## Background
A university forest-health group studies leafy branch tips from tree crowns, which climbers fetch today. It needs an aerial manipulator: a multirotor drone with an arm and a tool that cuts a branch tip and keeps hold of it. The first aircraft flies in the group's own dry hall, on branches set up there. The group's technicians will service and change it themselves.

## Goals
- Cut green stems up to 12 mm thick (allow 400 N at the blade) and carry off samples up to 150 g.
- Cut at least 250 mm ahead of the foremost propeller tip.
- Keep the tool still on the stem while the hovering aircraft drifts 50 mm and rocks a few degrees in any direction.
- Hover for 12 minutes on one battery.
- Land under control with one motor stopped.

## Constraints
- One aircraft a year. The aim is US$15,000 for the finished machine, without the hall's cameras.
- At most 8 kg ready to fly, and through a 1.1 m wide door with the propellers on.
- It flies on the group's lithium polymer packs: 22.2 V, 16 Ah, 200 x 78 x 58 mm, 2.0 kg.
- Wall cameras find its position from 14 mm reflecting markers, and a 3.5 mm data tether leaves it below.
- It survives a touchdown at 0.5 m/s.
- The pilot can stop the rotors by radio, and separately the arm and cutter, without the onboard computer.
- The maker is a small precision job shop. It can't machine carbon fibre, and a single aircraft pays for no moulds or press tools.

---

## What the brief asks of the aircraft

At the 8 kg limit the rotors hold up 78 N. The cut needs 400 N at the blade, but blade and anvil close on each other, so the aircraft doesn't feel that force. What it feels is the arm's weight far ahead of the rotors. That decides the layout.

## Eight rotors through a 1.1 m door

I take a motor that gives about 22 N with a 406 mm propeller.

| Layout | Static thrust | Width | Verdict |
|---|---|---|---|
| Four single rotors | 88 N | 972 mm | little control margin at 78 N; a dead motor brings it down |
| Eight in one ring, tips touching | 176 N | 1,386 mm | misses the door |
| Four coaxial pairs | 176 N, less the pairs' loss | 972 mm | chosen |

The motors stand 400 mm from the centre, which gives 2 x (283 + 203) = 972 mm across the tips.

A pair lifts 44 N, 280 mm beyond its outer clamp. In a 16 x 1 mm aluminium tube (section modulus 166 mm³) that is 44 x 280 / 166 = 74 MPa, far below yield. Carbon is ruled out by the shop, and stock tube suits the price.

## An arm ahead, a battery behind

Under the belly, an arm would need 736 mm of reach to cut 250 mm ahead of the tips. Tool, wrist and sample alone would then load the shoulder with about 3.8 N m, above the 3.5 N m rating of the largest servo I want to carry.

So the arm hangs from two rails, 468 mm ahead of the centre. It reaches about 400 mm from shoulder to stem, and the cut lies about 380 mm ahead of the tips. The outstretched arm bends the rails with 9.81 x 1.52 kg x 0.39 m + 2.4 = 8.2 N m, or 25 MPa in each.

The 2 kg battery hangs from the same rails, 240 mm behind the centre. It slides 130 mm further aft, which moves the centre of mass by 2.0 x 130 / 6.5 = 40 mm.

The craft must also stand with the pack off. With the arm stretched ahead and a sample in the jaws, the centre of mass of the remaining 4.65 kg lies (1.52 x 468 + 2,400 / 9.81) / 4.65 = 206 mm ahead of the centre. Skids of 326 mm would end at 165 mm and let it tip, so they are 556 mm long and reach 280 mm with their caps. Each then bears 22.8 N x 176 mm / 58 mm³ = 69 MPa beside the legs. The arm can reach their tips, so the computer keeps it clear of them.

## Six axes to hold the tool still

The aircraft drifts and rocks in six directions, so the arm has six axes. Each is a bought 12 V bus servo with its encoder on the output. Building drives for one aircraft would break the price. I rate each servo at a third of its stall torque.

The estimated masses are 0.24 kg for the upper link with the elbow servo, 0.11 for the forearm, 0.17 for the wrist, 0.25 for the tool and 0.15 for the sample. With the arm level, the shoulder holds 9.81 x (0.24 x 0.12 + 0.11 x 0.21 + 0.17 x 0.27 + 0.25 x 0.35 + 0.15 x 0.40) = 2.4 N m.

| Axis | Needs, N m | Rated / stall, N m | What carries the side load |
|---|---|---|---|
| Base | 0.6, craft tilted 15° | 1.0 / 3.0 | four-point bearing, 50.8 x 63.5 |
| Shoulder | 2.4 | 3.5 / 10.6 | horn and idler |
| Elbow | 1.2 | 2.4 / 7.3 | horn and idler |
| Forearm roll | 0.45, wrist bent | 0.5 / 1.5 | ball bearing, 17 x 26 |
| Wrist pitch | 0.45 | 1.0 / 3.0 | horn and idler |
| Tool roll | about 0.1 | 0.5 / 1.5 | servo's own bearing |

The upper link is L-shaped and puts the elbow 36 mm forward. The forearm then folds up forwards to 175° from hanging, but only 45° backwards.

## Cutting 12 mm with a small servo

The stem lies 25 mm from the blade's pivot, so 400 N takes 10 N m. A large servo driving the blade directly gives 3.5 / 0.025 = 140 N at its rating, and weighs 165 g. An 82 g servo with a 12-tooth pinion on a sector of a 120-tooth wheel gives 1.37 x 10 / 0.025 = 548 N, or about 480 N after friction. The stroke takes 545° / 240°/s = 2.3 s.

The pinion runs in two ball bearings of its own, and a disc with a flatted hole passes it torque only. The edge bites 0.5° into a renewable acetal anvil. A hardened pin stands 1° further on, so that tolerances can't hold the edge off.

A sprung, padded finger presses the stem into a vee before the blade arrives. The opening blade lifts it again.

## What the main pieces are made of

With one aircraft a year, everything comes from stock, sheet or powder.

| Pieces | Material | Process, and what it asks |
|---|---|---|
| Body plates, decks, arches, legs, arm plates | phenolic laminate, 2 and 3 mm | routed; reliefs beside tabs |
| Booms, rails, skids | aluminium 6061-T6 tube | sawn; booms drilled in one jig |
| Clamps, roll collar, servo block, pinion cap | 6061-T6 | milled |
| Bearing housing, turntable hub and disc, roll hub, posts | 6061-T6 | turned; each bearing seat in one chucking with its shoulder |
| Servo brackets, switch panel | aluminium 5052-H32, 2 mm | laser-cut and bent on a 2 mm radius |
| Gear brackets; anvil frame | aluminium 7075-T6 | laser-cut; milled |
| Motor pods, wrist fork, tool body, jaws | PA12 | printed from powder, no supports; metal spreads most screws' load |
| Blade, pinion, drive disc | stainless steel 420 | cut or turned, toothed where needed, hardened |
| Pivot post; anvil | phosphor bronze; acetal | turned; cut from sheet |

Laminate costs weight against carbon plate, but the shop can rout it. Printing gives the hollow pods without moulds.

## Power, leads and stopping

The battery feeds a power board with a fuse for each of eight speed controllers and two regulators. The motor leads run inside the booms. All seven servos stalled draw 19.5 A at 12 V, and their regulator gives 20 A. Five fused leads follow a rail, and all but the base servo's hang in slack loops at the joints.

One receiver channel stops the rotors. Another opens a relay that cuts the 12 V of arm and cutter.

A fault in the computer alone could swing the tool into the propellers. So a second, small controller on the bus board reads the joints' angles on the servos' bus. It cuts the same 12 V when the arm leaves its allowed space or the angles stop coming.

## Building and servicing it

1. Fit power board and speed controllers to the lower centre plate. Pin and clamp the motor pods on the booms, and clamp the booms between the centre plates.
2. Fit flight controller, computer and cage, then landing gear, rails and gear deck.
3. Build the arm up on its far plates; each link's near plate closes that link.
4. Bolt the arm's platform to the rails, hang and balance the battery, and fit the propellers last.

The bay's walls slide out for fuses and plugs. To renew the anvil, the fixed jaw is unscrewed, and the spring and the holding jaw are lifted off the pivot post.

## Check against the brief

| Target | Verdict |
|---|---|
| 12 mm stem, 400 N | about 480 N estimated; to be tested |
| 150 g sample | within every servo's rating when held still with its centre at the jaws; a long branch can take the forearm roll past its 0.5 N m, so to be tested; the computer carries it with the wrist straight, so that its centre may lie (0.5 - 0.1) / (9.81 x 0.15) = 0.27 m off the axis |
| 250 mm ahead of the tips | met: about 380 mm, arm level and straight |
| Tool still in 50 mm drift and a few degrees of rocking | not shown yet: the reach has 380 - 250 = 130 mm to spare for the drift, but each degree of rocking also moves the shoulder by up to 468 x 0.0175 = 8 mm; the joints' angles and speeds for both together have to be worked out, above all with the wrist nearly straight, and then tested |
| 12 minutes | 0.8 x 16 Ah / 45 A = 17 minutes estimated at 6.5 kg; at 7.4 kg about 45 x (7.4 / 6.5)^1.5 = 55 A, so 14 minutes; to be tested |
| One motor stopped | to be tested, with the arm drawn in; at 8 kg a corner needs 19.6 N on average, and one rotor gives 22 N, so a nose-heavy craft would have hardly any margin; the flight controller must therefore be set, which the model doesn't show yet, to shift 7 N each from this corner and the opposite one to the other two pairs, which leaves 19.6 - 7 = 12.6 N on the single rotor and puts 26.6 N on each of those pairs |
| 8 kg | 6.5 kg estimated; laminate and aluminium may bring it to about 7.4 kg, so to be weighed |
| 1.1 m door | met: 972 mm |
| The group's battery | met: the 200 x 78 x 58 mm pack is strapped under a sliding tray |
| Markers and tether | tether met: a gland for 3.5 to 7 mm; four 14 mm markers on the craft, one on the tool, but the four sit round one front boom, so the cameras' view of them at every heading has to be checked in the hall |
| Touchdown at 0.5 m/s | to be tested; at 1 m/s the gear brackets are expected to reach yield at a hole's edge |
| Stops by radio | met: two separate channels, neither through the computer |
| US$15,000 | not costed yet; stock tube, routed laminate, printed nylon and bought servos serve it, but parts and shop hours must be priced before release |

These weak spots remain:

- The forearm roll has almost no margin, so brisk moves draw on its peak torque. Its 0.45 N m rests on estimated masses: wrist and tool must be weighed before release, and a stronger servo fitted if they take it past 0.5.
- No servo has a brake. The arm sags without power, and it must be folded above the skids to land. If its power is cut in flight, the craft has to land on two padded benches, one under each skid. They aren't in the model yet and must come with the craft. The limp arm hangs at most 436 - 212 = 224 mm below the skids, so the benches are 500 mm high, which leaves 276 mm for a sample. Each is 800 mm long and 300 mm wide. The gap between them is 350 mm, so the craft may land (490 - 350) / 2 = 70 mm off to either side. How the limp arm settles in the gap has to be tried by hand before the first flight.
- With the battery forward, the front rotors carry more than the rear ones.
- The pinion's flanks bear an estimated 1,700 MPa, which suits a limited number of cuts and not endless running.
- The second controller must cut the servos' 12 V in time to keep the tool out of the propellers. How far the arm runs on has to be tested before the first flight, with the propellers off.
- The servos aren't sealed, so the aircraft stays indoors.

design.py (build123d, millimetres) builds the pieces and their assembly, and ends with product, the parts list, where each made piece names the folder of its shop programs. Its other words: bodies: what moves as one, the first standing still; joins: how the copies of a body hold; joints: a tree, each at 0 in the pose drawn; holds_by: the pair that keeps a setting, or hand, or load; stops: copies that meet at the end of a range; couples: gears, screws, belts and cables; followers: pushed along until they touch; springs: their two ends; cables: drawn only; order: each copy with the way it comes from, and how far; show: about six seconds of the product at work; yearly: how many are made in a year; spec: the ratings, loads, sizes and flows of such a product; drives: what moves each axis; tools: tool points with their payload; balances: it walks, flies, swims or balances. Part 1 of 4:

FILE: design.py
"""Canopy sampler: a coaxial eight-rotor aircraft with a six-axis arm and a tool that cuts a stem and keeps hold of it."""

from collections import defaultdict, namedtuple
from contextlib import contextmanager
from functools import cache
from math import acos, asin, atan, atan2, cos, degrees, pi, radians, sin, sqrt, tan

from build123d import *


# The nose points to -x. Heights are above the undersides of the skids.
HOVER = 53

# Screws
CLEAR = {2: 2.2, 2.5: 2.7, 3: 3.4}
PITCH = {2: 0.4, 2.5: 0.45, 3: 0.5, 4: 0.7}
CAP_HEAD = {2: (3.8, 1.5), 2.5: (4.5, 2), 3: (5.5, 2.5)}  # ISO 4762: head and key
NUT_FLATS = 5.5  # ISO 10511 M3
WASHER, LARGE_WASHER = (3.2, 7, 0.5), (3.2, 9, 0.8)  # ISO 7089 and ISO 7093, M3
BUTTON_HEAD = (5.7, 1.65, 2)  # ISO 7380 M3: across, high and key

# Stock
PLATE, THICK_PLATE = 2, 3
TUBE, TUBE_WALL = 16, 1
SHEET, BEND_R = 2, 2
SLOT_PLAY, RELIEF_R = 0.3, 1.2  # round a tab in its slot; the router's relief beside a tab
PRESS, JOURNAL = 0.02, 0.008  # interference of pins; of inner rings (k6, m5)
SLIP, PILOT_PLAY = 0.02, 0.1  # play of rings and dowels that go in by hand; of a pilot in its hole
BRACKET_PLAY, PRINT_PLAY = 0.3, 0.4  # round a servo in a bent bracket; round a printed peg

# Split clamp for 16 tube
CLAMP_H, CLAMP_W, CLAMP_T, CLAMP_BOLTS, CLAMP_GAP = 22, 32, 8, 24, 0.5
ROOT_CAP_W, ROOT_CAP_EARS = 48, 40  # a boom's inner clamp is tightened on its own, and takes the top plate on its ears
CLAMP_RELIEF = 2  # clears the plain shank of an M3 x 30

# Booms and centre plates
DIAGONAL, BOOM_Z = 800, 400
BOOM_ANGLES = (135, 225, 315, 45)  # the two front booms first
BOOM_ROOT, ROOT_CLAMPS = 62, (68, 116)  # from the centre
ROOT_PIN, GROMMET_SHANK = (3, 6), 4  # a pin in the root cap sets the boom's reach and stands its motors upright
BODY_R = 153
LOWER_Z, TOP_Z = BOOM_Z - CLAMP_H / 2 - PLATE, BOOM_Z + CLAMP_H / 2
ROOF_Z = TOP_Z + PLATE
WINDOW_R, WINDOW = 76, (14, 28)  # lead windows between the booms

# Motor pods, about the motor's axis, x outward
POD_H, POD_WALL, POD_GAP, POD_LAND = 19, 4, 0.8, 12  # the halves meet outboard of the land, and pinch the boom across the gap
POD_BACK, POD_NOSE, POD_HALF_W = -27, 37, 25
POD_BOLTS, POD_BOLT_SEAT, POD_BOLT_POCKET = [(-20.5, 15), (-20.5, -15), (27, 9), (27, -9)], 7, 8.6
BOOM_END, BOOM_PIN_X, BOOM_PIN, BOOM_PIN_HOLE = -2, -15, (3, 24), 3.05  # a steel pin through boom and pod holds the thrust line
LIMITER_D, LIMITER_HEAD = 5, (7, 1)  # headed sleeves take the motor screws' preload off the nylon
CAP_LENGTH, CAP_NECK, CAP_FLANGE = 10, 6, 10
BOOM_LENGTH = DIAGONAL / 2 + BOOM_END - BOOM_ROOT

# Motors and propellers
MOTOR_D, MOTOR_H, MOTOR_CIRCLE = 42, 27, 25  # four M3 on a 25 circle
MAGNET_RING_Z, MAGNET_RING_BORE = (8.5, 21), 35.6  # between the motor's base and its spoked end cap
MOTOR_LEAD_X, MOTOR_LEAD_Y = 14, 3.7  # a boom's two motor leads pass either side of its pins
PROP_D, PROP_PITCH, PROP_HUB, PROP_SHAFT, PROP_SCREWS = 406, 137, 3.5, 4, 12  # 16 x 5.4 inch
PROP_PLATE_D, PROP_PLATE_T = 20, 3
PROP_ANGLES = (20, 70)  # upper, lower
ESC, ESC_AT = (46, 24, 8), (93, 34)  # along and beside a boom
ESC_SLOT_X = 126

# Cage of eight arches
ARCHES, ARCH_OFFSET = 8, 11
ARCH_R, ARCH_CURVE, ARCH_H, ARCH_INNER, ARCH_TIP = 136, 102, 110, 120, 18
TAIL_R, TAIL_W, TAIL_LENGTH = 135, 14, 43  # an arch's tail goes through both centre plates
KEEPER_DROP = ROOF_Z - LOWER_Z + NUT_FLATS / 2
CROWN_R, CROWN_TAB_R, TAB_W = 40, 26, 12

DAMPER, DAMPER_GRID = (14, 14, 6), (60, 32)
CONTROLLER = (82, 50, 16)
CONTROLLER_PORTS = [(x, 0, 7, 40) for x in (-32, -20, 20, 32)] + [(0, y, 22, 6) for y in (-19, 19)]
DECK_FLATS, DECK_POST_R, DECK_POST = 212, 95, 40
DECK_Z = ROOF_Z + DECK_POST
UPPER_DECK, UPPER_GRID, UPPER_POST = 104, 90, 30
UPPER_Z = DECK_Z + PLATE + UPPER_POST
COMPUTER, COMPUTER_GRID, BOARD_POST = (83, 58), (76, 51), 8
RADIO = (52, 40, 12)
PCB = 1.6
POWER_FLATS, POWER_HOLE_R, POWER_POST = 116, 52, 10
PAIR, PLUGGED_H = 5, 21  # XT30: the pitch of its poles, and the height of socket and plug
ESC_PAD_X, ESC_PADS = 53, (6.5, 6.5 + PAIR)  # plus and minus, beside each boom's line
BATTERY_PAD_X, BATTERY_LEADS = 21, 18
REGULATOR_PAD_Y, AUTOPILOT_PORT = 37, (42, 12)
BUS_BOARD, BUS_GRID, BUS_X = (80, 80), (72, 72), -23
OUTLET_X, OUTLET_FIRST, OUTLET_PITCH, THIN_OUTLETS = -27, 8.4, 13.6, ("base", "pitch", "roll", "cutter")
BUS_PORTS = {"supply": (24, 31), "servo switch": (12, 3), "remote switch": (31, 3), "cutter switch": (-16, -33.6), "lamp": (-5, -33.6),
             "computer": (24, -18), "shoulder": (OUTLET_X, 30), "shoulder data": (OUTLET_X, 19.8),
             **{name: (OUTLET_X, OUTLET_FIRST - k * OUTLET_PITCH) for k, name in enumerate(THIN_OUTLETS)}}
RELAY, RELAY_AT = (28, 16, 12), (44, -25)
GUARD, GUARD_AT = (20, 16, 4), (0, 18)  # the second controller, on the bus board
REGULATOR, REGULATOR_Y, REGULATOR_SCREWS = (64, 32, 14), 60, 30
SOCKET, SOCKET_X, SOCKET_SCREWS, SENSOR_X = (18, 30, 14), 69, [(-5, 10), (-5, -10)], 52

# Side carrier with the radios
CARRIER_Y, CARRIER_W, CARRIER_Z, MAST_X, MAST_W, MAST_Z = BODY_R, 88, (320, 436), -14, 32, 478
BLOCK_X, BLOCK_Y, BLOCK_W, BLOCK_SCREWS = 28, 133, 10, 11
BRIDGE, HUB, RECEIVER = (64, 40, 16), (64, 24, 16), (40, 26, 12)
BRIDGE_Z, HUB_Z, RECEIVER_Z = 344, 422, 463
MARKER_D, MARKER_FOOT, MARKER_H = 14, 12, 14

# Rails and gear deck
RAIL_Y, RAIL_Z, RAIL_FRONT, RAIL_LENGTH = 50, 287, -535, 960
ABOVE_RAIL, BELOW_RAIL = RAIL_Z + CLAMP_H / 2, RAIL_Z - CLAMP_H / 2
GEAR_DECK, GEAR_CLAMP_X, GEAR_TAB_Y = (204, 176), 70, 33
GEAR_Z = ABOVE_RAIL + PLATE
POST_D, POST_LENGTH, POST_THREAD = 8, LOWER_Z - GEAR_Z, 10
POST_X, POST_Y = [(ROOT_CLAMPS[1] + side * CLAMP_BOLTS / 2) / sqrt(2) for side in (1, -1)]
# The bay's side walls slide out lengthwise, under the speed controllers' leads, for the fuses and plugs
WALL, WALL_Z, WALL_SCREWS = (196, 66), 34, 36
ARM_LEAD_X, TETHER_AT = -66, (48, 25)  # where leads pass the deck
GLAND_FLATS, GLAND_H, GLAND_THREAD, GLAND_NUT = 15, 21, 7, (18, 5)  # M12 x 1.5
PANEL_X, PANEL_W, PANEL_H, PANEL_FOOT, PANEL_SCREW = -100, 124, 64, 20, (14, 22)
PANEL_HOLE = 12.2  # for M12 bushes
LEVER_PIVOT, LEVER_TILT, BUTTON_TRAVEL = 6, 10, 1.5
PANEL_PARTS = {"lamp": (50, 54), "arming": (24, 40), "servo switch": (-6, 40), "cutter switch": (-36, 40)}  # across, up

# Landing gear
SKID_D, SKID_WALL, SKID_LENGTH, SKID_Y, SKID_Z = 10, 1, 556, 251, 6  # it stands with the pack off and the arm stretched out
SKID_CAP_D, SKID_CAP_BORE, SKID_CAP_LENGTH, SKID_CAP_END = 12, 9.7, 22, 2
LEG_R, LEG_LENGTH, LEG_FOOT, LEG_HEAD, LEG_TOP = 520, 330, 16, 38, 309
LEG_HOLE, LEG_FIRST, LEG_PITCH, LEG_HOLES = 11, 65, 22, 9
LEG_SPACERS, LEG_BOLT, LEG_TOP_BOLT = (20, 153), 262, (146, 302)  # along the leg; across and up
LEG_EYES = ((281, 10), (304, 13))
SPACER_D, SPACER_LENGTH, SPACER_THREAD = 6, 54, 10
SHORT_SPACER = SPACER_LENGTH - 2 * THICK_PLATE
BRACKET_BOTTOM, BRACKET_EYES, BRACKET_EYE_Z, BRACKET_LOBE = 276, (0, 18, 78, 100, 122), 288, 13
TIE_W, TIE_T = 3.6, 1
RAIL_TIES, RAIL_PLUG = (-180, -340), (2, 10)  # the plug's head and shank

# Battery
BATTERY, BATTERY_X, BATTERY_PAD = (200, 78, 58), 240, (140, 76, 8)
TRAY_X, TRAY, TRAY_CLAMPS = 225, (160, 140), (-65, 37)
TRAY_Z, TRAY_SCREW = BELOW_RAIL - PLATE, 25
BATTERY_TOP = TRAY_Z - BATTERY_PAD[2]
STRAPS, STRAP_W, STRAP_T = (-45, 62), 20, 1.2
LEAD_LOOP_X = 190  # slack over the tray lets the battery slide 130 aft to balance the arm

# Bus servos: the output is on +z, the case behind z = 0 with its tail to -x. Sizes are those of stock servos
Servo = namedtuple("Servo", "length width thick nose horn horn_h boss circle horn_m m holes side_holes plug sockets")
Plug = namedtuple("Plug", "length width height proud")
BUS_PLUG, POWER_PLUG = Plug(10, 4, 7, 3), Plug(15, 5.5, 12, 7)  # four poles at 2.5 pitch, 3 A; XT30 with two data pins, 15 A
LARGE = Servo(58.5, 33.5, 44, 13.75, 26, 2.5, 15.9, 22, 2.5, 2.5, [(-39.5, 13.5), (-39.5, -13.5)], [],
              POWER_PLUG, [Plane((-26, 16.75, z), (0, 0, 1), (0, 1, 0)) for z in (-14, -30)])
MEDIUM = Servo(46.5, 28.5, 34, 11.25, 20.5, 2, None, 16, 2, 2.5, [(-32, 11), (-32, -11), (8, 11), (8, -11)],
               [(x, z) for x in (-4, -28) for z in (-11, -23)],
               BUS_PLUG, [Plane((-22, y, -34), (1, 0, 0), (0, 0, -1)) for y in (5.5, -5.5)])
SMALL = Servo(34, 20, 23, 10, 16, 2, 5.9, 12, 2, 2, [(x, y) for x in (7, -21) for y in (7, -7)], [],
              BUS_PLUG, [Plane((-14, 10 * side, -11.5), (0, 0, 1), (0, side, 0)) for side in (1, -1)])
HORN_SUNK, HORN_BOSS_H, CASE_THREAD, SIDE_THREAD = 1.5, 1.2, 6, 4.5
HORN_WASHER = (21, 1)  # spreads the horn screws' load over a nylon piece
POWER_LEAD, BUS_LEAD = 4, 2.5  # four cores with an 18 AWG supply; with a 22 AWG supply

# Arm base
ARM_X, ARM_YAW = -468, 135
PLATFORM, PLATFORM_CLAMP_X, PLATFORM_BAR = (132, 140), 56, 6
PLATFORM_Z = BELOW_RAIL - THICK_PLATE
RING_BORE, RING_D, RING_W = 50.8, 63.5, 6.35  # four-point thin-section bearing
RING_COVER, RING_SHOULDER = 60, 54  # what clamps its outer and its inner ring
NIP = 0.25  # how far the rings stand proud of their seats; the narrowest is 0.13 under size
HOUSING_D, HOUSING_H, HOUSING_GRID = 84, 8, (48, 56)
HUB_BORE, HUB_FLANGE, HUB_WEB, HUB_SCREWS = 34, 2.5, 2.5, (38, 18)
DISC_D, DISC_WEB, DISC_RIM, DISC_H, DISC_PILOT = 125, 2.5, 8, 5, 2
RIM_SCREWS = 6  # hold a laminate ring under the disc's edge, which keeps the swinging leads off the metal
DISC_HOLES, DISC_HOLE_D, DISC_HOLE_R = 8, 22, 43
ANGLE_LENGTH, ANGLE_FOOT, ANGLE_H = 66, 20, 17
SERVO_LIFT, SETTING = 0.5, 1.2  # the base servo stands on its horn, and slots in its angles take up the rest

# Arm links; x is forward in the arm's plane
SHOULDER_Z, SHOULDER_GAP, SHOULDER_WEB = 212, 3, 48
DISC_Z = SHOULDER_Z + LARGE.length - LARGE.nose + SHOULDER_GAP + SHEET
DISC_BOSS = PLATFORM_Z - RING_W - DISC_Z
LINK_W, LINK_HEAD, LINK_STEP, LINK_CORNER = 50, 17, 12, 17
ELBOW_X, ELBOW_DROP, LINK_FOOT = 36, 132, 22
LINK_SLOT, LINK_SLOT_FIRST, LINK_SLOT_PITCH, LINK_SLOTS, LINK_TOP_SLOT = (26, 8.5), 50, 14, 5, 21
LINK_SPACERS = [(17, -35), (-17, -35), (-17, -128)]
HORN_EYE, HORN_DISC_D = LARGE.boss + PILOT_PLAY, 28
HORN_Y = LARGE.thick / 2 + LARGE.horn_h
LINK_Y = SPACER_LENGTH / 2
HORN_DISC_T, ELBOW_SPACER = LINK_Y - HORN_Y, LINK_Y - LARGE.thick / 2
STANDOFF_FLATS, STANDOFF_STUD, STANDOFF_THREAD = 4.5, 5, 4
FOREARM, FOREARM_W, FOREARM_SLOTS, FOREARM_TIE = 120, 30, (28, 37, 58), 67
ELBOW_ANGLE, WRIST_ANGLE = 52, 17  # forearm from hanging; tool up from the forearm
SERVO_BLOCK_X, SERVO_BLOCK = 41, (22, 6)
ROLL_X = SERVO_BLOCK_X + SERVO_BLOCK[1] + SMALL.thick
COLLAR_X, COLLAR_T, COLLAR_SCREWS, COLLAR_LIP = ROLL_X + 1.5, 7, 18, 23.5
ROLL_BEARING, ROLL_FLANGE = (17, 26, 5), (19.5, 1)  # 6803
ROLL_HUB = COLLAR_X + COLLAR_T - ROLL_X - SMALL.horn_h
YOKE_X, YOKE_W = COLLAR_X + COLLAR_T + ROLL_FLANGE[1], 22
YOKE_H = FOREARM - YOKE_X + 1
SIDE_SCREW_DEPTH = 7
FORK_R, FORK_CHEEK, FORK_INNER, FORK_WEB, FORK_TOP = 13, 4, 20.5, 4.5, 32
FORK_SEAT, FORK_LEAD = 1, 2.5  # the horns slide into seats in the cheeks
FORK_Y = MEDIUM.thick / 2 + MEDIUM.horn_h
GUIDE_D, GUIDE_LENGTH, GUIDE_SPIGOT, GUIDE_BOSS = 8, 28, (6, 6), 10
GUIDE_X = FORK_INNER + GUIDE_BOSS / 2
GUIDE_Y = -28  # on an ear of the fork, so that it rolls round the forearm with the wrist bent right up
FLANGE_X = FORK_INNER + FORK_WEB + SMALL.thick + SMALL.horn_h

# Tool. The cutting head is drawn about the blade's pivot, with z along the stem from the servo's face, and the anvil on y = 0
TOOL_WALL, TOOL_FLOOR, TOOL_W, TOOL_TOP, TOOL_RISE = 5, 4, 32, 28, 18
TOOL_BOTTOM, PINION_X = TOOL_RISE - MEDIUM.thick - TOOL_FLOOR, TOOL_WALL + MEDIUM.nose
STEM, STEM_X = 12, 25
OPENING, BITE = 54, 0.5  # degrees from open to the anvil, and on into it until the servo's current limit ends the stroke
OVERTRAVEL = 1  # degrees more to the stop pin, so that the edge seats on the anvil whatever the play and tolerances

# A pinion on the servo drives a toothed sector on the blade's tail
MODULE, PRESSURE_ANGLE, PINION_TEETH, SECTOR_TEETH = 0.8, 20, 12, 120
SHIFT, BACKLASH = 0.4, 0.03  # the pinion's teeth are shifted out and the sector's in; each is thinned by so much
RATIO, PIVOT = SECTOR_TEETH / PINION_TEETH, MODULE * (SECTOR_TEETH + PINION_TEETH) / 2
PINION_TIP, SECTOR_TIP = MODULE * (PINION_TEETH / 2 + 1 + SHIFT), MODULE * (SECTOR_TEETH / 2 + 1 - SHIFT)
PINION_BEARING, PINION_LIP, PINION_SHOULDER, PINION_FACE, PINION_GAP = (6, 15, 5), 12.5, 7.8, 3.6, 0.3  # 696
DRIVE_DISC_T, TANG_D, TANG_FLATS, TANG_PLAY = 3, 5.9, 4, 0.2

# Frame, pinion cap and pivot
FRAME_Z, FRAME_T, FRAME_W, FRAME_LEG, FRAME_LIP = 7.5, 4.5, 29, 5, 1
FRAME_TOP, FRAME_TAIL, FRAME_NECK, BED_EDGE, CORNER_R = FRAME_Z + FRAME_T, -PIVOT - MEDIUM.nose + 0.25, 9, -2, 5.5
FRAME_SINK = (5, 1.2)  # keeps two screw heads under the sector
BEARING_Z = FRAME_Z + FRAME_LIP  # the lower bearing stands proud of the frame, and centres the cap
TEETH_Z = BEARING_Z + PINION_BEARING[2] + PINION_GAP
UPPER_BEARING_Z = TEETH_Z + PINION_FACE + PINION_GAP
PINION_CAP_H, PINION_CAP_R, PINION_CAP_FOOT, END_PLAY = 12.5, 9.5, 2.3, 0.1
PIVOT_D, PIVOT_PLAY, PIVOT_FLANGE, PIVOT_POST, PIVOT_THREAD = 8, 0.04, (16, 1.5), 6, 8
DOWEL, STOP_PIN, STOP_R, STOP_BOSS = (4, 16), (4, 10), 36, 9

# Blade and anvil
BLADE_Z, BLADE_T, BLADE_PLAY, BEVEL = 14, 2.8, 0.05, 12  # ground to this angle from both sides
BLADE_HUB, BLADE_HEEL, BLADE_TIP, BLADE_BACK, BLADE_NOSE = 9, 13, 36, 12, 7
SPOKE, SECTOR_WINDOW = 5.4, (10, 43)
ANVIL_ROOT, ANVIL_TIP, ANVIL_T, ANVIL_DOWELS, ANVIL_SCREW = 14, 43, 6, [(22, -9), (38, -9)], (30, -9)

# Jaws: a padded finger presses the sample into a long vee, and two horns lead the stem in
JAW_H, JAW_PLATE, JAW_PLAY, JAW_ROOF, JAW_SEAT = 25, 4, 0.3, 2, 5
FIXED_JAW_Z, JAW_Z = FRAME_TOP + ANVIL_T, BLADE_Z + BLADE_T + BLADE_PLAY + PIVOT_FLANGE[1]
JAW_TOP = FIXED_JAW_Z + JAW_H
VEE_ANGLE, VEE_ROOT, VEE_LIP = 120, -0.3, 3
FUNNEL_H, FUNNEL_W, FIXED_FUNNEL, JAW_FUNNEL = 8, 3.5, (60, -15), (58, 8)
PAD_X, PAD_T, JAW_HEEL = (18, 35), 3, 17.5  # the heel keeps the stem in front of the blade's root
JAW_LEAD, LUG_X, LUG_T = 8, (16, 24), 5  # the jaw rides on the blade's back by a lug, so many degrees ahead of the edge
JAW_OPENING = OPENING - JAW_LEAD
SPRING_WIRE, SPRING_R, SPRING_PITCH, SPRING_COILS, SPRING_LEG = 2.3, 8.25, 2.6, 6, 16
SPRING_HEEL, SPRING_PRELOAD = -30, 50  # with the jaw shut: where its leg leaves the coil, and how far it is wound; 33 N on a twig, 45 N on 12
SPRING_TURNS, SPRING_OUTSIDE = SPRING_COILS + (SPRING_HEEL + JAW_OPENING) / 360, SPRING_R + SPRING_WIRE / 2
SPRING_Z = JAW_Z + JAW_PLATE + JAW_PLAY + SPRING_WIRE / 2

UP, DOWN = (Align.CENTER, Align.CENTER, Align.MIN), (Align.CENTER, Align.CENTER, Align.MAX)
CUT = Mode.SUBTRACT


def polar(r, angle):
    return r * cos(radians(angle)), r * sin(radians(angle))


def circle_of(diameter, count=4, start=45):
    return [polar(diameter / 2, start + 360 * k / count) for k in range(count)]


def grid(x, y):
    return [(sx * x / 2, sy * y / 2) for sx in (1, -1) for sy in (1, -1)]


def at(x, y, z, way=(0, 0, 1)):
    """A place whose z points along way."""
    return Plane((x, y, z), z_dir=way).location


def rail_bolts(*xs):
    return [(x, side * RAIL_Y + y) for x in xs for side in (1, -1) for y in (CLAMP_BOLTS / 2, -CLAMP_BOLTS / 2)]


def holes(points, diameter):
    with Locations(*points):
        Circle(diameter / 2, mode=CUT)


def windows(points, length, width, radius):
    with Locations(*points):
        RectangleRounded(length, width, radius, mode=CUT)


def tab(x, y):
    """A tab that stands from an edge through a plate, with a relief at each root."""
    with Locations((x, y)):
        Rectangle(TAB_W, 2 * PLATE)
    holes([(x + side * (TAB_W / 2 + RELIEF_R), y) for side in (1, -1)], 2 * RELIEF_R)


def tab_slot(points, width, rotation=0):
    with Locations(*points):
        SlotOverall(width + 2 * RELIEF_R, THICK_PLATE + SLOT_PLAY, rotation, mode=CUT)


def bore(places, diameter, depth):
    with Locations(*places):
        Cylinder(diameter / 2, depth, align=DOWN, mode=CUT)


def tapped(places, d, depth):
    """Blind threads, drilled three pitches deeper."""
    bore(places, d, depth)
    bore(places, d - PITCH[d], depth + 3 * PITCH[d])


def turned(profile):
    """A section of (radius, height) corners, to be revolved about z."""
    with BuildSketch(Plane.XZ) as section:
        Polygon(*profile, align=None)
    return section.sketch


def hull(r1, r2, distance):
    """The outline round two circles, the second one along +x."""
    lean = asin((r1 - r2) / distance)
    with BuildSketch() as outline:
        Polygon(*[(x + r * sin(lean), side * r * cos(lean)) for x, r,
                  side in ((0, r1, -1), (distance, r2, -1), (distance, r2, 1), (0, r1, 1))], align=None)
        Circle(r1)
        with Locations((distance, 0)):
            Circle(r2)
    return outline.sketch


def fan(radius, start, end, wider=0):
    """A sector between two angles, with its straight edges moved outward."""
    first, last = Vector(polar(wider, start - 90)), Vector(polar(wider, end + 90))
    with BuildSketch() as outline:
        Polygon(first, first + polar(2 * radius, start), last + polar(2 * radius, end), last, align=None)
        Circle(radius, mode=Mode.INTERSECT)
    return outline.sketch


def tooth_gap(teeth, shift):
    """The gap between two involute teeth, on +x."""
    angle, pitch = radians(PRESSURE_ANGLE), MODULE * teeth / 2
    base, root, beyond = pitch * cos(angle), pitch - MODULE * (1.25 - shift), pitch + MODULE * (1.2 + shift)
    at_base = (pi / 2 - 2 * shift * tan(angle) + BACKLASH / MODULE) / teeth - tan(angle) + angle
    radii = [max(base, root) + (beyond - max(base, root)) * k / 5 for k in range(6)]
    flank = [(r, degrees(at_base + tan(acos(base / r)) - acos(base / r))) for r in radii]
    with BuildSketch() as gap:
        with BuildLine():
            for side in (1, -1):
                Spline(*[polar(r, side * half) for r, half in flank])
                if root < base:
                    Line(polar(root, side * flank[0][1]), polar(base, side * flank[0][1]))
            for r, half in ((root, flank[0][1]), flank[-1]):
                ThreePointArc(polar(r, half), (r, 0), polar(r, -half))
        make_face()
    return gap.sketch


# ---------------------------------------------------------------- airframe


def make_clamp_half(hole=CLEAR[3], width=CLAMP_W):
    with BuildPart() as clamp:
        with BuildSketch():
            with Locations((0, (CLAMP_H + CLAMP_GAP) / 4)):
                RectangleRounded(width, (CLAMP_H - CLAMP_GAP) / 2, 1)
            Circle(TUBE / 2, mode=CUT)
            chamfer([v for v in vertices() if abs(v.X) < TUBE / 2 + 0.1], 0.4)
        extrude(amount=CLAMP_T / 2, both=True)
        bore([at(side * CLAMP_BOLTS / 2, CLAMP_H / 2, 0, (0, 1, 0)) for side in (1, -1)], hole, CLAMP_H)
    return clamp.part


def make_tapped_clamp_half():
    with BuildPart() as clamp:
        add(make_clamp_half(3))
        bore([at(side * CLAMP_BOLTS / 2, CLAMP_GAP / 2, 0, (0, -1, 0)) for side in (1, -1)], CLEAR[3], CLAMP_RELIEF)
    return clamp.part


def make_root_cap():
    with BuildPart() as cap:
        add(make_clamp_half(width=ROOT_CAP_W))
        bore([at(side * ROOT_CAP_EARS / 2, CLAMP_H / 2, 0, (0, 1, 0)) for side in (1, -1)], 3, CLAMP_H)
        bore([at(0, CLAMP_H / 2, 0, (0, 1, 0))], ROOT_PIN[0] - PRESS, CLAMP_H)
    return cap.part


def tube(diameter, wall):
    with BuildSketch(Plane.YZ) as section:
        Circle(diameter / 2)
        Circle(diameter / 2 - wall, mode=CUT)
    return section.sketch


def make_boom():
    with BuildPart() as boom:
        extrude(tube(TUBE, TUBE_WALL), BOOM_LENGTH)
        bore([(BOOM_LENGTH - BOOM_END + BOOM_PIN_X, 0, TUBE / 2)], BOOM_PIN_HOLE, TUBE)  # clocks the pod
        bore([(ROOT_CLAMPS[0] - BOOM_ROOT, 0, TUBE / 2)], BOOM_PIN_HOLE, TUBE / 2)  # clocks the boom
    return boom.part


def make_rail():
    with BuildPart() as rail:
        extrude(tube(TUBE, TUBE_WALL), RAIL_LENGTH)
    return rail.part


def make_skid():
    with BuildPart() as skid:
        extrude(tube(SKID_D, SKID_WALL), SKID_LENGTH / 2, both=True)
    return skid.part


def pod_plan(z, back, nose, side):
    """The pod's egg-shaped plan at a height, drawn in by so much at the back, the nose and the sides."""
    with BuildSketch(Plane.XY.offset(z)) as plan:
        half = [(POD_BACK + back, POD_HALF_W - 3 - side), (12, POD_HALF_W - side), (POD_NOSE - nose, 12 - side / 2)]
        Polygon(*[(x, -y) for x, y in half], *half[::-1], align=None)
        fillet(vertices().group_by(Axis.X)[0], 9 + 2 * side)
        fillet([v for v in vertices() if abs(v.X - 12) < 0.01], 26)
        fillet(vertices().group_by(Axis.X)[-1], 9)
    return plan.sketch


@cache
def make_pod_half():
    with BuildPart() as pod:
        loft([pod_plan(0, 0, 0, 0), pod_plan(POD_H * 0.6, 1.5, 1.5, 1), pod_plan(POD_H, 5.5, 6, 3)])
        with Locations((POD_LAND, 0, 0)):
            Box(2 * POD_NOSE, 3 * POD_HALF_W, POD_GAP, align=(Align.MAX, Align.CENTER, Align.CENTER), mode=CUT)
        with BuildSketch():  # room for the leads and the motor's screws
            half = [(BOOM_END, 11), (-12, 11), (-12, 18), (10, 19), (20, 14)]
            Polygon(*half, *[(x, -y) for x, y in half[::-1]], align=None)
            fillet(vertices(), 2)
            with Locations(*circle_of(MOTOR_CIRCLE)):
                Circle((LIMITER_HEAD[0] + PRINT_PLAY) / 2)
        extrude(amount=POD_H - POD_WALL, mode=CUT)
        bore([at(BOOM_END + 3, 0, 0, (1, 0, 0))], TUBE, -POD_BACK + 3)
        bore([(BOOM_PIN_X, 0, (BOOM_PIN[1] + PRINT_PLAY) / 2)], BOOM_PIN[0] + PRINT_PLAY / 2, POD_H)
        bore([(x, y, POD_H) for x, y in circle_of(MOTOR_CIRCLE)], LIMITER_D + PRINT_PLAY / 2, POD_WALL)
        bore([(0, 0, POD_H)], 10, POD_WALL + 1)
        bore([(MOTOR_LEAD_X, 1.5, POD_H)], 8, POD_WALL + 1)
        bore([(x, y, POD_H) for x, y in POD_BOLTS], CLEAR[3], POD_H)
        bore([(x, y, POD_H) for x, y in POD_BOLTS], POD_BOLT_POCKET, POD_H - POD_BOLT_SEAT)  # for a washer, and a head or a nut and its driver
        bore([at(POD_NOSE + 1, 0, 0, (1, 0, 0))], CAP_NECK + PRINT_PLAY, 5)
        bore([at(POD_NOSE - 3, 0, 0, (1, 0, 0))], CAP_FLANGE + PRINT_PLAY, 2 + PRINT_PLAY)
    return pod.part


@cache
def make_nose_cap():
    with BuildPart() as cap:
        revolve(turned([(0, -5.2), (CAP_FLANGE / 2, -5.2), (CAP_FLANGE / 2, -3.2), (CAP_NECK / 2, -3.2), (CAP_NECK / 2, 0.2),
                        (CAP_FLANGE / 2 + 1, 0.2), (CAP_FLANGE / 2 + 1, 1), (2.5, 5), (1.5, CAP_LENGTH), (0, CAP_LENGTH)]), Axis.Z)
        fillet(cap.edges().group_by(Axis.Z)[-1], 1)
    return cap.part


def make_prop_plate():
    with BuildPart() as plate:
        Cylinder(PROP_PLATE_D / 2, PROP_PLATE_T, align=UP)
        bore([(0, 0, PROP_PLATE_T)], PROP_SHAFT + 0.2, PROP_PLATE_T)
        bore([(x, y, PROP_PLATE_T) for x, y in circle_of(PROP_SCREWS, 2, 0)], CLEAR[3], PROP_PLATE_T)
    return plate.part


def centre_outline():
    with BuildSketch() as outline:
        RegularPolygon(BODY_R, ARCHES)
        fillet(vertices(), 20)
        Circle(18, mode=CUT)
        with PolarLocations(0, 4, BOOM_ANGLES[0]):
            holes([(x, side * CLAMP_BOLTS / 2) for x in ROOT_CLAMPS for side in (1, -1)], CLEAR[3])
            windows([(sum(ROOT_CLAMPS) / 2, 0)], 32, 22, 6)
        with PolarLocations(0, 4):
            windows([(WINDOW_R, 0)], *WINDOW, 4)
            windows([(112, 0)], 16, 44, 6)
        with PolarLocations(0, ARCHES):
            tab_slot([(TAIL_R, ARCH_OFFSET)], TAIL_W)
        holes([(side * BLOCK_X, -BLOCK_Y) for side in (1, -1)], CLEAR[3])
    return outline.sketch


def make_lower_plate():
    with BuildPart() as plate:
        with BuildSketch():
            add(centre_outline())
            holes(circle_of(2 * POWER_HOLE_R, 4, 0), CLEAR[3])
            with PolarLocations(0, 4, BOOM_ANGLES[0]):
                windows([(ESC_SLOT_X - 1, side * ESC_AT[1]) for side in (1, -1)], 9, 16, 3)
                windows([(ESC_AT[0], side * (ESC_AT[1] + edge * (ESC[1] + TIE_T) / 2)) for side in (1, -1) for edge in (1, -1)], 7, 3, 1.2)
        extrude(amount=PLATE)
    return plate.part


def make_top_plate():
    with BuildPart() as plate:
        with BuildSketch():
            add(centre_outline())
            holes(circle_of(2 * DECK_POST_R, 4, 0), CLEAR[3])
            with PolarLocations(0, 4, BOOM_ANGLES[0]):
                holes([(ROOT_CLAMPS[0], side * CLAMP_BOLTS / 2) for side in (1, -1)], CAP_HEAD[3][0] + 1)
                holes([(ROOT_CLAMPS[0], side * ROOT_CAP_EARS / 2) for side in (1, -1)], CLEAR[3])
                windows([(ESC_AT[0], side * ESC_AT[1]) for side in (1, -1)], 40, 24, 6)  # air for the speed controllers
        extrude(amount=PLATE)
    return plate.part


def make_arch():
    knee, inner, outer = ARCH_H - ARCH_CURVE, TAIL_R - TAIL_W / 2, TAIL_R + TAIL_W / 2
    with BuildPart() as arch:
        with BuildSketch():
            with BuildLine():
                Polyline((ARCH_INNER, knee), (ARCH_INNER, 0), (inner, 0), (inner, -TAIL_LENGTH), (outer, -TAIL_LENGTH), (outer, 0),
                         (ARCH_R, knee - 4), (ARCH_R, knee))
                CenterArc((ARCH_R - ARCH_CURVE, knee), ARCH_CURVE, 0, 90)
                Polyline((ARCH_R - ARCH_CURVE, ARCH_H), (ARCH_TIP, ARCH_H), (ARCH_TIP, ARCH_H - 20))
                RadiusArc((ARCH_TIP, ARCH_H - 20), (ARCH_INNER, knee), 85)
            make_face()
            fillet(vertices().group_by(Axis.Y)[0], 3)
            tab(CROWN_TAB_R, ARCH_H)
            holes([(inner - RELIEF_R, 0)], 2 * RELIEF_R)
            holes([(TAIL_R, -KEEPER_DROP)], CLEAR[3])
            windows([(TAIL_R, 6.5 - TAIL_LENGTH)], 8, 5, 2)
        extrude(amount=THICK_PLATE)
    return arch.part


def make_crown():
    with BuildPart() as crown:
        with BuildSketch():
            Circle(CROWN_R)
            Circle(12, mode=CUT)
            with PolarLocations(0, ARCHES):
                tab_slot([(CROWN_TAB_R, ARCH_OFFSET)], TAB_W)
        extrude(amount=PLATE)
    return crown.part


def make_computer_deck():
    with BuildPart() as deck:
        with BuildSketch():
            RegularPolygon(DECK_FLATS / 2, ARCHES, major_radius=False, rotation=180 / ARCHES)
            fillet(vertices(), 12)
            RectangleRounded(60, 36, 8, mode=CUT)
            holes(circle_of(2 * DECK_POST_R, 4, 0) + grid(UPPER_GRID, UPPER_GRID) + grid(*COMPUTER_GRID), CLEAR[3])
            with PolarLocations(0, 4):
                windows([(WINDOW_R, 0)], *WINDOW, 4)
            with PolarLocations(0, 4, BOOM_ANGLES[0]):
                windows([(85, 0)], 22, 44, 8)
        extrude(amount=PLATE)
    return deck.part


def make_radio_deck():
    with BuildPart() as deck:
        with BuildSketch():
            RectangleRounded(UPPER_DECK, UPPER_DECK, 8)
            holes(grid(UPPER_GRID, UPPER_GRID), CLEAR[3])
            with PolarLocations(0, 4):
                windows([(37, 0)], 14, 50, 5)
        extrude(amount=PLATE)
    return deck.part


def make_damper():
    with BuildPart() as pad:
        Box(*DAMPER, align=UP)
    return pad.part


def make_carrier():
    low, high, mast = (z - BOOM_Z for z in (*CARRIER_Z, MAST_Z))
    with BuildPart() as carrier:
        with BuildSketch():
            with Locations((0, (low + high) / 2)):
                Rectangle(CARRIER_W, high - low)
            with Locations((MAST_X, (high + mast) / 2)):
                Rectangle(MAST_W, mast - high)
            fillet(vertices(), 5)
            holes(grid(2 * BLOCK_X, BLOCK_SCREWS), CLEAR[3])
            windows([(0, 0)], 36, 12, 4)
        extrude(amount=PLATE)
    return carrier.part


def make_carrier_block():
    reach = CARRIER_Y - BLOCK_Y
    with BuildPart() as block:
        with BuildSketch():
            with Locations((0, (BLOCK_W / 2 - reach) / 2)):
                RectangleRounded(BLOCK_W, reach + BLOCK_W / 2, 1.5)
            Circle(CLEAR[3] / 2, mode=CUT)
        extrude(amount=CLAMP_H / 2, both=True)
        bore([at(0, -reach, side * BLOCK_SCREWS / 2, (0, -1, 0)) for side in (1, -1)], 2.3, 10)  # for 2.9 tapping screws
    return block.part


def make_power_board():
    with BuildPart() as board:
        with BuildSketch():
            RegularPolygon(POWER_FLATS / 2, 8, major_radius=False, rotation=22.5)
            fillet(vertices(), 8)
            holes(circle_of(2 * POWER_HOLE_R, 4, 0), 3.2)
        extrude(amount=PCB)
    return board.part


def make_bus_board():
    with BuildPart() as board:
        with BuildSketch():
            RectangleRounded(*BUS_BOARD, 3)
            holes(grid(*BUS_GRID), 3.2)
        extrude(amount=PCB)
    return board.part


# ---------------------------------------------------------------- landing gear and battery tray


def pillar(diameter, length):
    return [(0, 0), (diameter / 2 - 0.3, 0), (diameter / 2, 0.3), (diameter / 2, length - 0.3), (diameter / 2 - 0.3, length), (0, length)]


def make_post():
    with BuildPart() as post:
        revolve(turned(pillar(POST_D, POST_LENGTH)), Axis.Z)
        tapped([at(0, 0, POST_LENGTH), at(0, 0, 0, (0, 0, -1))], 3, POST_THREAD)
        bore([at(0, POST_D, POST_LENGTH - WALL_Z + side * WALL_SCREWS / 2, (0, 1, 0)) for side in (1, -1)], 3, 2 * POST_D)
    return post.part


def make_spacer(length=SPACER_LENGTH):
    with BuildPart() as spacer:
        revolve(turned(pillar(SPACER_D, length)), Axis.Z)
        tapped([at(0, 0, length), at(0, 0, 0, (0, 0, -1))], 3, SPACER_THREAD)
    return spacer.part


def make_short_spacer():
    return make_spacer(SHORT_SPACER)


REGULATOR_HOLES = [(x, side * REGULATOR_Y) for x in (REGULATOR_SCREWS / 2, -REGULATOR_SCREWS / 2) for side in (1, -1)]
SOCKET_HOLES = [(SOCKET_X + x, y) for x, y in SOCKET_SCREWS]
BUS_HOLES = [(BUS_X + x, y) for x, y in grid(*BUS_GRID)]
PANEL_HOLES = [(PANEL_X + PANEL_SCREW[0], side * PANEL_SCREW[1]) for side in (1, -1)]


def make_gear_deck():
    with BuildPart() as deck:
        with BuildSketch():
            RectangleRounded(*GEAR_DECK, 10)
            holes(rail_bolts(GEAR_CLAMP_X, -GEAR_CLAMP_X) + grid(2 * POST_X, 2 * POST_Y), CLEAR[3])
            holes(REGULATOR_HOLES + SOCKET_HOLES + BUS_HOLES + PANEL_HOLES, CLEAR[3])
            tab_slot(grid(SHORT_SPACER + THICK_PLATE, 2 * GEAR_TAB_Y), TAB_W, 90)
            windows([(ARM_LEAD_X, 0)], 12, 44, 4)
            windows([(BUS_X, 0)], 46, 30, 6)
            windows(grid(96, 2 * REGULATOR_Y - 4), 22, 28, 6)
            holes([TETHER_AT], PANEL_HOLE)
        extrude(amount=PLATE)
    return deck.part


def make_bay_wall():
    with BuildPart() as wall:
        with BuildSketch():
            RectangleRounded(*WALL, 3)
            holes(grid(2 * POST_X, WALL_SCREWS), CLEAR[3])
            with Locations((0, 14 - WALL_Z)), GridLocations(9, 1, 7, 1):  # air for a regulator
                SlotOverall(16, 4, 90, mode=CUT)
        extrude(amount=PLATE)
    return wall.part


def make_switch_panel():
    with BuildPart() as panel:
        with BuildSketch(Plane.YZ):
            Polygon((0, 0), (PANEL_FOOT, 0), (PANEL_FOOT, SHEET), (SHEET, SHEET), (SHEET, PANEL_H), (0, PANEL_H), align=None)
            fillet([v for v in vertices() if v.X == v.Y == 0], BEND_R + SHEET)
            fillet([v for v in vertices() if abs(v.X - SHEET) + abs(v.Y - SHEET) < 0.01], BEND_R)
        extrude(amount=PANEL_W / 2, both=True)
        fillet(panel.edges().filter_by(Axis.Y).group_by(Axis.Z)[-1], 6)
        fillet(panel.edges().filter_by(Axis.Z).group_by(Axis.Y)[-1], 3)
        bore([(side * PANEL_SCREW[1], PANEL_SCREW[0], SHEET) for side in (1, -1)], CLEAR[3], SHEET)
        bore([at(-y, 0, z, (0, -1, 0)) for y, z in PANEL_PARTS.values()], PANEL_HOLE, SHEET)
    return panel.part


def on_leg(along, side=0):
    """A point on the leg's middle line, or on its outer (1) or inner (-1) edge."""
    r = LEG_R + side * (LEG_FOOT + (LEG_HEAD - LEG_FOOT) * along / LEG_LENGTH) / 2
    return SKID_Y - LEG_R + r * cos(along / LEG_R), SKID_Z + r * sin(along / LEG_R)


def make_leg():
    with BuildPart() as leg:
        with BuildSketch():
            with BuildLine():
                for side in (1, -1):
                    ThreePointArc(*[on_leg(along, side) for along in (0, LEG_LENGTH / 2, LEG_LENGTH + 20)])
                for along in (0, LEG_LENGTH + 20):
                    Line(on_leg(along, 1), on_leg(along, -1))
            make_face()
            Rectangle(2 * LEG_R, 2 * LEG_TOP, mode=Mode.INTERSECT)
            fillet(vertices().group_by(Axis.Y)[-1], 3)
            fillet(vertices().group_by(Axis.Y)[0], 1.5)
            holes([on_leg(0)], SKID_D)
            row = [LEG_FIRST + k * LEG_PITCH for k in range(LEG_HOLES)]
            holes([on_leg(along) for along in row if along not in LEG_SPACERS], LEG_HOLE)
            for along, diameter in LEG_EYES:
                holes([on_leg(along)], diameter)
            holes([on_leg(along) for along in (*LEG_SPACERS, LEG_BOLT)] + [LEG_TOP_BOLT], CLEAR[3])
        extrude(amount=THICK_PLATE)
    return leg.part


def make_gear_bracket():
    step = GEAR_DECK[1] / 2 + 2
    with BuildPart() as bracket:
        with BuildSketch():
            half = [(150, BRACKET_BOTTOM), on_leg(LEG_BOLT - 9, -0.6), on_leg(LEG_BOLT - 8, 0.8), (on_leg(LEG_LENGTH - 15, 0.7)[0], LEG_TOP),
                    (step + 12, LEG_TOP), (step, ABOVE_RAIL)]
            Polygon(*half, *[(-y, z) for y, z in half[::-1]], align=None)
            with Locations((RAIL_Y, RAIL_Z - 3), (-RAIL_Y, RAIL_Z - 3)):
                Circle(BRACKET_LOBE)
            fillet(vertices(), 3)
            for side in (1, -1):
                tab(side * GEAR_TAB_Y, ABOVE_RAIL)
                holes([(side * RAIL_Y, RAIL_Z)], TUBE + 0.2)
                holes([(side * y, z) for y, z in (on_leg(LEG_BOLT), LEG_TOP_BOLT)], CLEAR[3])
                holes([(side * y, BRACKET_EYE_Z) for y in BRACKET_EYES], LEG_HOLE)
                for along, diameter in LEG_EYES:
                    holes([(side * on_leg(along)[0], on_leg(along)[1])], diameter)
        extrude(amount=THICK_PLATE)
    return bracket.part


def make_tray():
    with BuildPart() as tray:
        with BuildSketch():
            RectangleRounded(*TRAY, 8)
            windows([(sum(TRAY_CLAMPS) / 2 + 8, side * TRAY[1] / 2) for side in (1, -1)], 52, 56, 10)
            windows([(0, 0)], 60, 30, 8)
            holes(rail_bolts(*TRAY_CLAMPS), CLEAR[3])
            windows([(x, side * (BATTERY[1] + STRAP_T) / 2) for x in STRAPS for side in (1, -1)], STRAP_W + 3, STRAP_T + 2, 1.2)
        extrude(amount=PLATE)
    return tray.part


def make_battery_pad():
    with BuildPart() as pad:
        with BuildSketch():
            RectangleRounded(*BATTERY_PAD[:2], 1.5)
            holes(rail_bolts(*TRAY_CLAMPS), BUTTON_HEAD[0] + 1.3)  # the pack stays clear of the tray's screws
        extrude(amount=BATTERY_PAD[2])
    return pad.part


# ---------------------------------------------------------------- arm base


def make_platform():
    with BuildPart() as platform:
        with BuildSketch():
            RectangleRounded(*PLATFORM, 6)
            Circle(RING_COVER / 2, mode=CUT)
            holes(rail_bolts(PLATFORM_CLAMP_X, -PLATFORM_CLAMP_X) + grid(*HOUSING_GRID), CLEAR[3])
            windows([(0, 55), (0, -55)], 84, 16, 6)
            windows([(side * (PLATFORM[0] / 2 - PLATFORM_BAR - 7), 0) for side in (1, -1)], 14, 50, 6)
        extrude(amount=THICK_PLATE)
    return platform.part


HOUSING_SEAT, HUB_SEAT = (RING_D + SLIP) / 2, (RING_BORE - SLIP) / 2  # the rings slide on by hand, and are clamped by their faces
HOUSING_SECTION = [(RING_COVER / 2, -HOUSING_H), (HOUSING_D / 2 - 0.5, -HOUSING_H), (HOUSING_D / 2, 0.5 - HOUSING_H), (HOUSING_D / 2, -NIP - 0.5),
                   (HOUSING_D / 2 - 0.5, -NIP), (HOUSING_SEAT + 0.4, -NIP), (HOUSING_SEAT, -NIP - 0.4), (HOUSING_SEAT, -RING_W),
                   (RING_COVER / 2, -RING_W)]


def make_bearing_housing():
    with BuildPart() as housing:
        revolve(turned(HOUSING_SECTION), Axis.Z)
        bore(grid(*HOUSING_GRID), 3, HOUSING_H)
    return housing.part


HORN_POCKET = MEDIUM.horn + PILOT_PLAY
HUB_FLOOR, HUB_END = THICK_PLATE + SERVO_LIFT - MEDIUM.horn_h, NIP - RING_W
HUB_SECTION = [(HUB_BORE / 2 + 0.4, HUB_END), (HUB_SEAT - 0.4, HUB_END), (HUB_SEAT, HUB_END + 0.4), (HUB_SEAT, 0),
               (RING_SHOULDER / 2, 0), (RING_SHOULDER / 2, HUB_FLANGE),
               (HORN_POCKET / 2 + 0.3, HUB_FLANGE), (HORN_POCKET / 2, HUB_FLANGE - 0.3), (HORN_POCKET / 2, HUB_FLOOR), (5, HUB_FLOOR),
               (5, HUB_FLOOR - HUB_WEB), (HUB_BORE / 2, HUB_FLOOR - HUB_WEB), (HUB_BORE / 2, HUB_END + 0.4)]


def make_turntable_hub():
    with BuildPart() as hub:
        revolve(turned(HUB_SECTION), Axis.Z)
        bore([(x, y, HUB_FLANGE) for x, y in circle_of(MEDIUM.circle)], CLEAR[2], HUB_FLANGE + RING_W)
        bore([(x, y, HUB_FLANGE) for x, y in grid(*HUB_SCREWS)], 3, HUB_FLANGE + RING_W)
    return hub.part


DISC_BORE, DISC_SPIGOT = 24, HUB_BORE - 0.05
DISC_SECTION = [(DISC_BORE / 2, 0), (DISC_D / 2 - DISC_RIM, 0), (DISC_D / 2 - DISC_RIM, DISC_WEB - DISC_H), (DISC_D / 2 - 0.5, DISC_WEB - DISC_H),
                (DISC_D / 2, DISC_WEB - DISC_H + 0.5), (DISC_D / 2, DISC_WEB - 0.5), (DISC_D / 2 - 0.5, DISC_WEB), (RING_SHOULDER / 2, DISC_WEB),
                (RING_SHOULDER / 2, DISC_BOSS), (DISC_SPIGOT / 2, DISC_BOSS), (DISC_SPIGOT / 2, DISC_BOSS + DISC_PILOT - 0.4),
                (DISC_SPIGOT / 2 - 0.4, DISC_BOSS + DISC_PILOT), (DISC_BORE / 2, DISC_BOSS + DISC_PILOT)]
RIM_HOLES = circle_of(DISC_D - DISC_RIM, RIM_SCREWS, 0)


def make_turntable_disc():
    with BuildPart() as disc:
        revolve(turned(DISC_SECTION), Axis.Z)
        bore([(x, y, DISC_BOSS) for x, y in grid(*HUB_SCREWS)], CLEAR[3], DISC_BOSS)
        bore([(x, y, DISC_WEB) for x, y in circle_of(2 * DISC_HOLE_R, DISC_HOLES, 180 / DISC_HOLES)], DISC_HOLE_D, DISC_WEB)
        bore([(x, y, DISC_WEB) for x, y in RIM_HOLES], 3, DISC_H)
    return disc.part


def make_turntable_rim():
    with BuildPart() as rim:
        with BuildSketch():
            Circle(DISC_D / 2)
            Circle(DISC_D / 2 - DISC_RIM, mode=CUT)
            holes(RIM_HOLES, CLEAR[3])
        extrude(amount=THICK_PLATE)
    return rim.part

def make_servo_angle():
    with BuildPart() as angle:
        with BuildSketch(Plane.YZ):
            Polygon((0, 0), (ANGLE_FOOT, 0), (ANGLE_FOOT, SHEET), (SHEET, SHEET), (SHEET, ANGLE_H), (0, ANGLE_H), align=None)
            fillet([v for v in vertices() if v.X == v.Y == 0], BEND_R + SHEET)
            fillet([v for v in vertices() if abs(v.X - SHEET) + abs(v.Y - SHEET) < 0.01], BEND_R)
        extrude(amount=ANGLE_LENGTH / 2, both=True)
        fillet(angle.edges().filter_by(Axis.Y).group_by(Axis.Z)[-1] + angle.edges().filter_by(Axis.Z).group_by(Axis.Y)[-1], 3)
        with BuildSketch():
            with Locations(*[(side * HOUSING_GRID[0] / 2, (HOUSING_GRID[1] - MEDIUM.width) / 2) for side in (1, -1)]):
                SlotCenterToCenter(SETTING, CLEAR[3], 90)
        extrude(amount=SHEET, mode=CUT)
        with BuildSketch(Plane.XZ):
            with Locations(*[(side * x, SERVO_LIFT - z) for x, z in MEDIUM.side_holes[::2] for side in (1, -1)]):
                SlotCenterToCenter(SETTING, CLEAR[2.5], 90)
        extrude(amount=-SHEET, mode=CUT)
    return angle.part


def channel(inside, height):
    """The section of a bent U, its web on z = 0."""
    with BuildSketch(Plane.YZ) as section:
        RectangleRounded(inside + 2 * SHEET, 2 * height, BEND_R + SHEET, align=(Align.CENTER, Align.MIN))
        with Locations((0, SHEET)):
            RectangleRounded(inside, 2 * height, BEND_R, align=(Align.CENTER, Align.MIN), mode=CUT)
        Rectangle(2 * inside, 2 * height, mode=Mode.INTERSECT)
    return section.sketch


SHOULDER_SCREW = DISC_Z - SHOULDER_Z + LARGE.holes[0][0]


def make_shoulder_bracket():
    height = SHOULDER_SCREW + 5
    with BuildPart() as bracket:
        extrude(channel(LARGE.thick + BRACKET_PLAY, height), SHOULDER_WEB / 2, both=True)
        chamfer(bracket.edges().filter_by(Axis.Y).group_by(Axis.Z)[-1], 6)
        bore([(x, y, SHEET) for x, y in grid(*HUB_SCREWS)], CLEAR[3], SHEET)
        bore([at(y, LARGE.thick, SHOULDER_SCREW, (0, 1, 0)) for _, y in LARGE.holes], CLEAR[2.5], 2 * LARGE.thick)
    return bracket.part


# ---------------------------------------------------------------- arm links

ELBOW_SCREWS = [(ELBOW_X + x, y - ELBOW_DROP) for x, y in LARGE.holes]


def make_upper_link():
    half, bottom = LINK_W / 2, -ELBOW_DROP - LINK_FOOT
    with BuildPart() as link:
        with BuildSketch():
            neck = [(half, -LINK_STEP - 3), (half - 4, -LINK_STEP + 2), (LINK_HEAD, 0)]
            Polygon((-half, bottom + LINK_CORNER), (LINK_CORNER - half, bottom), (ELBOW_X - 5, bottom), (ELBOW_X - 5, -ELBOW_DROP),
                    (half, -ELBOW_DROP),
                    *neck, *[(-x, z) for x, z in neck[::-1]], align=None)
            fillet([v for v in vertices() if v.Y < -ELBOW_DROP - 1 or -LINK_STEP - 4 < v.Y < -1], 3)
            Circle(LINK_HEAD)
            holes([(ELBOW_X, -ELBOW_DROP)], FOREARM_W + 2)
            Circle(HORN_EYE / 2, mode=CUT)
            holes(circle_of(LARGE.circle) + ELBOW_SCREWS, CLEAR[2.5])
            holes(LINK_SPACERS, CLEAR[3])
            windows([(0, -LINK_TOP_SLOT)], 22, 7, 2)
            windows([(0, -LINK_SLOT_FIRST - k * LINK_SLOT_PITCH) for k in range(LINK_SLOTS)], *LINK_SLOT, 2)
            windows([(ELBOW_X - 22, -ELBOW_DROP)], 6, 20, 2)
        extrude(amount=PLATE)
    return link.part


HORN_DISC_SECTION = [(HORN_EYE / 2, 0), (HORN_DISC_D / 2, 0), (HORN_DISC_D / 2, HORN_DISC_T), (LARGE.boss / 2, HORN_DISC_T),
                     (LARGE.boss / 2, HORN_DISC_T + PLATE - 0.4), (LARGE.boss / 2 - 0.4, HORN_DISC_T + PLATE), (3, HORN_DISC_T + PLATE),
                     (3, HORN_BOSS_H + 0.1), (HORN_EYE / 2, HORN_BOSS_H + 0.1)]


def make_horn_disc():
    with BuildPart() as disc:
        revolve(turned(HORN_DISC_SECTION), Axis.Z)
        bore([(x, y, HORN_DISC_T) for x, y in circle_of(LARGE.circle)], CLEAR[2.5], HORN_DISC_T)
    return disc.part


FOREARM_SCREWS = [(SERVO_BLOCK_X + SERVO_BLOCK[1] / 2, 0)] + [(COLLAR_X + COLLAR_T / 2, side * COLLAR_SCREWS / 2) for side in (1, -1)]


def make_forearm_plate():
    with BuildPart() as plate:
        with BuildSketch():
            Rectangle(YOKE_X, FOREARM_W, align=(Align.MIN, Align.CENTER))
            fillet(vertices().group_by(Axis.X)[-1], 2)
            Circle(FOREARM_W / 2)
            Circle(HORN_EYE / 2, mode=CUT)
            holes(circle_of(LARGE.circle) + FOREARM_SCREWS, CLEAR[2.5])
            windows([(x, 0) for x in FOREARM_SLOTS], 5, 16, 2)
        extrude(amount=PLATE)
    return plate.part


def make_servo_block():
    height, thick = SERVO_BLOCK
    with BuildPart() as block:
        with BuildSketch():
            RectangleRounded(2 * HORN_Y, height, 1.5)
            holes(SMALL.holes, CLEAR[2])
            holes([(SMALL.nose - SMALL.length / 2, 0)], 13)
        extrude(amount=thick)
        tapped([at(side * HORN_Y, 0, thick / 2, (side, 0, 0)) for side in (1, -1)], 2.5, SIDE_SCREW_DEPTH)
    return block.part


def make_roll_collar():
    with BuildPart() as collar:
        with BuildSketch():
            RectangleRounded(2 * HORN_Y, FOREARM_W, 1.5)
            Circle(COLLAR_LIP / 2, mode=CUT)
        extrude(amount=COLLAR_T)
        bore([(0, 0, COLLAR_T)], ROLL_BEARING[1] + SLIP, ROLL_BEARING[2])
        chamfer(collar.edges().filter_by(GeomType.CIRCLE).group_by(Axis.Z)[-1].sort_by(SortBy.RADIUS)[-1], 0.3)
        tapped([at(x, y, COLLAR_T / 2, (x, 0, 0)) for x, y in grid(2 * HORN_Y, COLLAR_SCREWS)], 2.5, SIDE_SCREW_DEPTH)
    return collar.part


ROLL_JOURNAL, ROLL_FACE, ROLL_SOCKET = (ROLL_BEARING[0] + JOURNAL) / 2, ROLL_HUB + ROLL_FLANGE[1], (SMALL.boss + PILOT_PLAY, 2)
ROLL_HUB_SECTION = [(0, 0), (ROLL_JOURNAL - 0.4, 0), (ROLL_JOURNAL, 0.4), (ROLL_JOURNAL, ROLL_HUB), (ROLL_FLANGE[0] / 2, ROLL_HUB),
                    (ROLL_FLANGE[0] / 2, ROLL_FACE), (SMALL.boss / 2, ROLL_FACE), (SMALL.boss / 2, ROLL_FACE + SHEET - 0.4),
                    (SMALL.boss / 2 - 0.4, ROLL_FACE + SHEET), (0, ROLL_FACE + SHEET)]


def make_roll_hub():
    """It sits on the horn's boss, and hands a like boss on to the yoke."""
    with BuildPart() as hub:
        revolve(turned(ROLL_HUB_SECTION), Axis.Z)
        bore([at(0, 0, 0, (0, 0, -1))], *ROLL_SOCKET)
        bore([(x, y, ROLL_FACE) for x, y in circle_of(SMALL.circle)], CLEAR[2], ROLL_FACE)
    return hub.part


YOKE_SCREWS = [(z + MEDIUM.thick / 2, FOREARM - YOKE_X + x) for x, z in MEDIUM.side_holes]


def make_wrist_yoke():
    with BuildPart() as yoke:
        extrude(channel(MEDIUM.width + BRACKET_PLAY, YOKE_H), YOKE_W / 2, both=True)
        fillet(yoke.edges().filter_by(Axis.Y).group_by(Axis.Z)[-1], 4)
        bore([(x, y, SHEET) for x, y in circle_of(SMALL.circle)], CLEAR[2], SHEET)
        bore([(0, 0, SHEET)], SMALL.boss + PILOT_PLAY, SHEET)
        bore([at(x, MEDIUM.width, z, (0, 1, 0)) for x, z in YOKE_SCREWS], CLEAR[2.5], 2 * MEDIUM.width)
    return yoke.part


HEAD_POCKET = (4.4, 2)  # sinks an M2 head
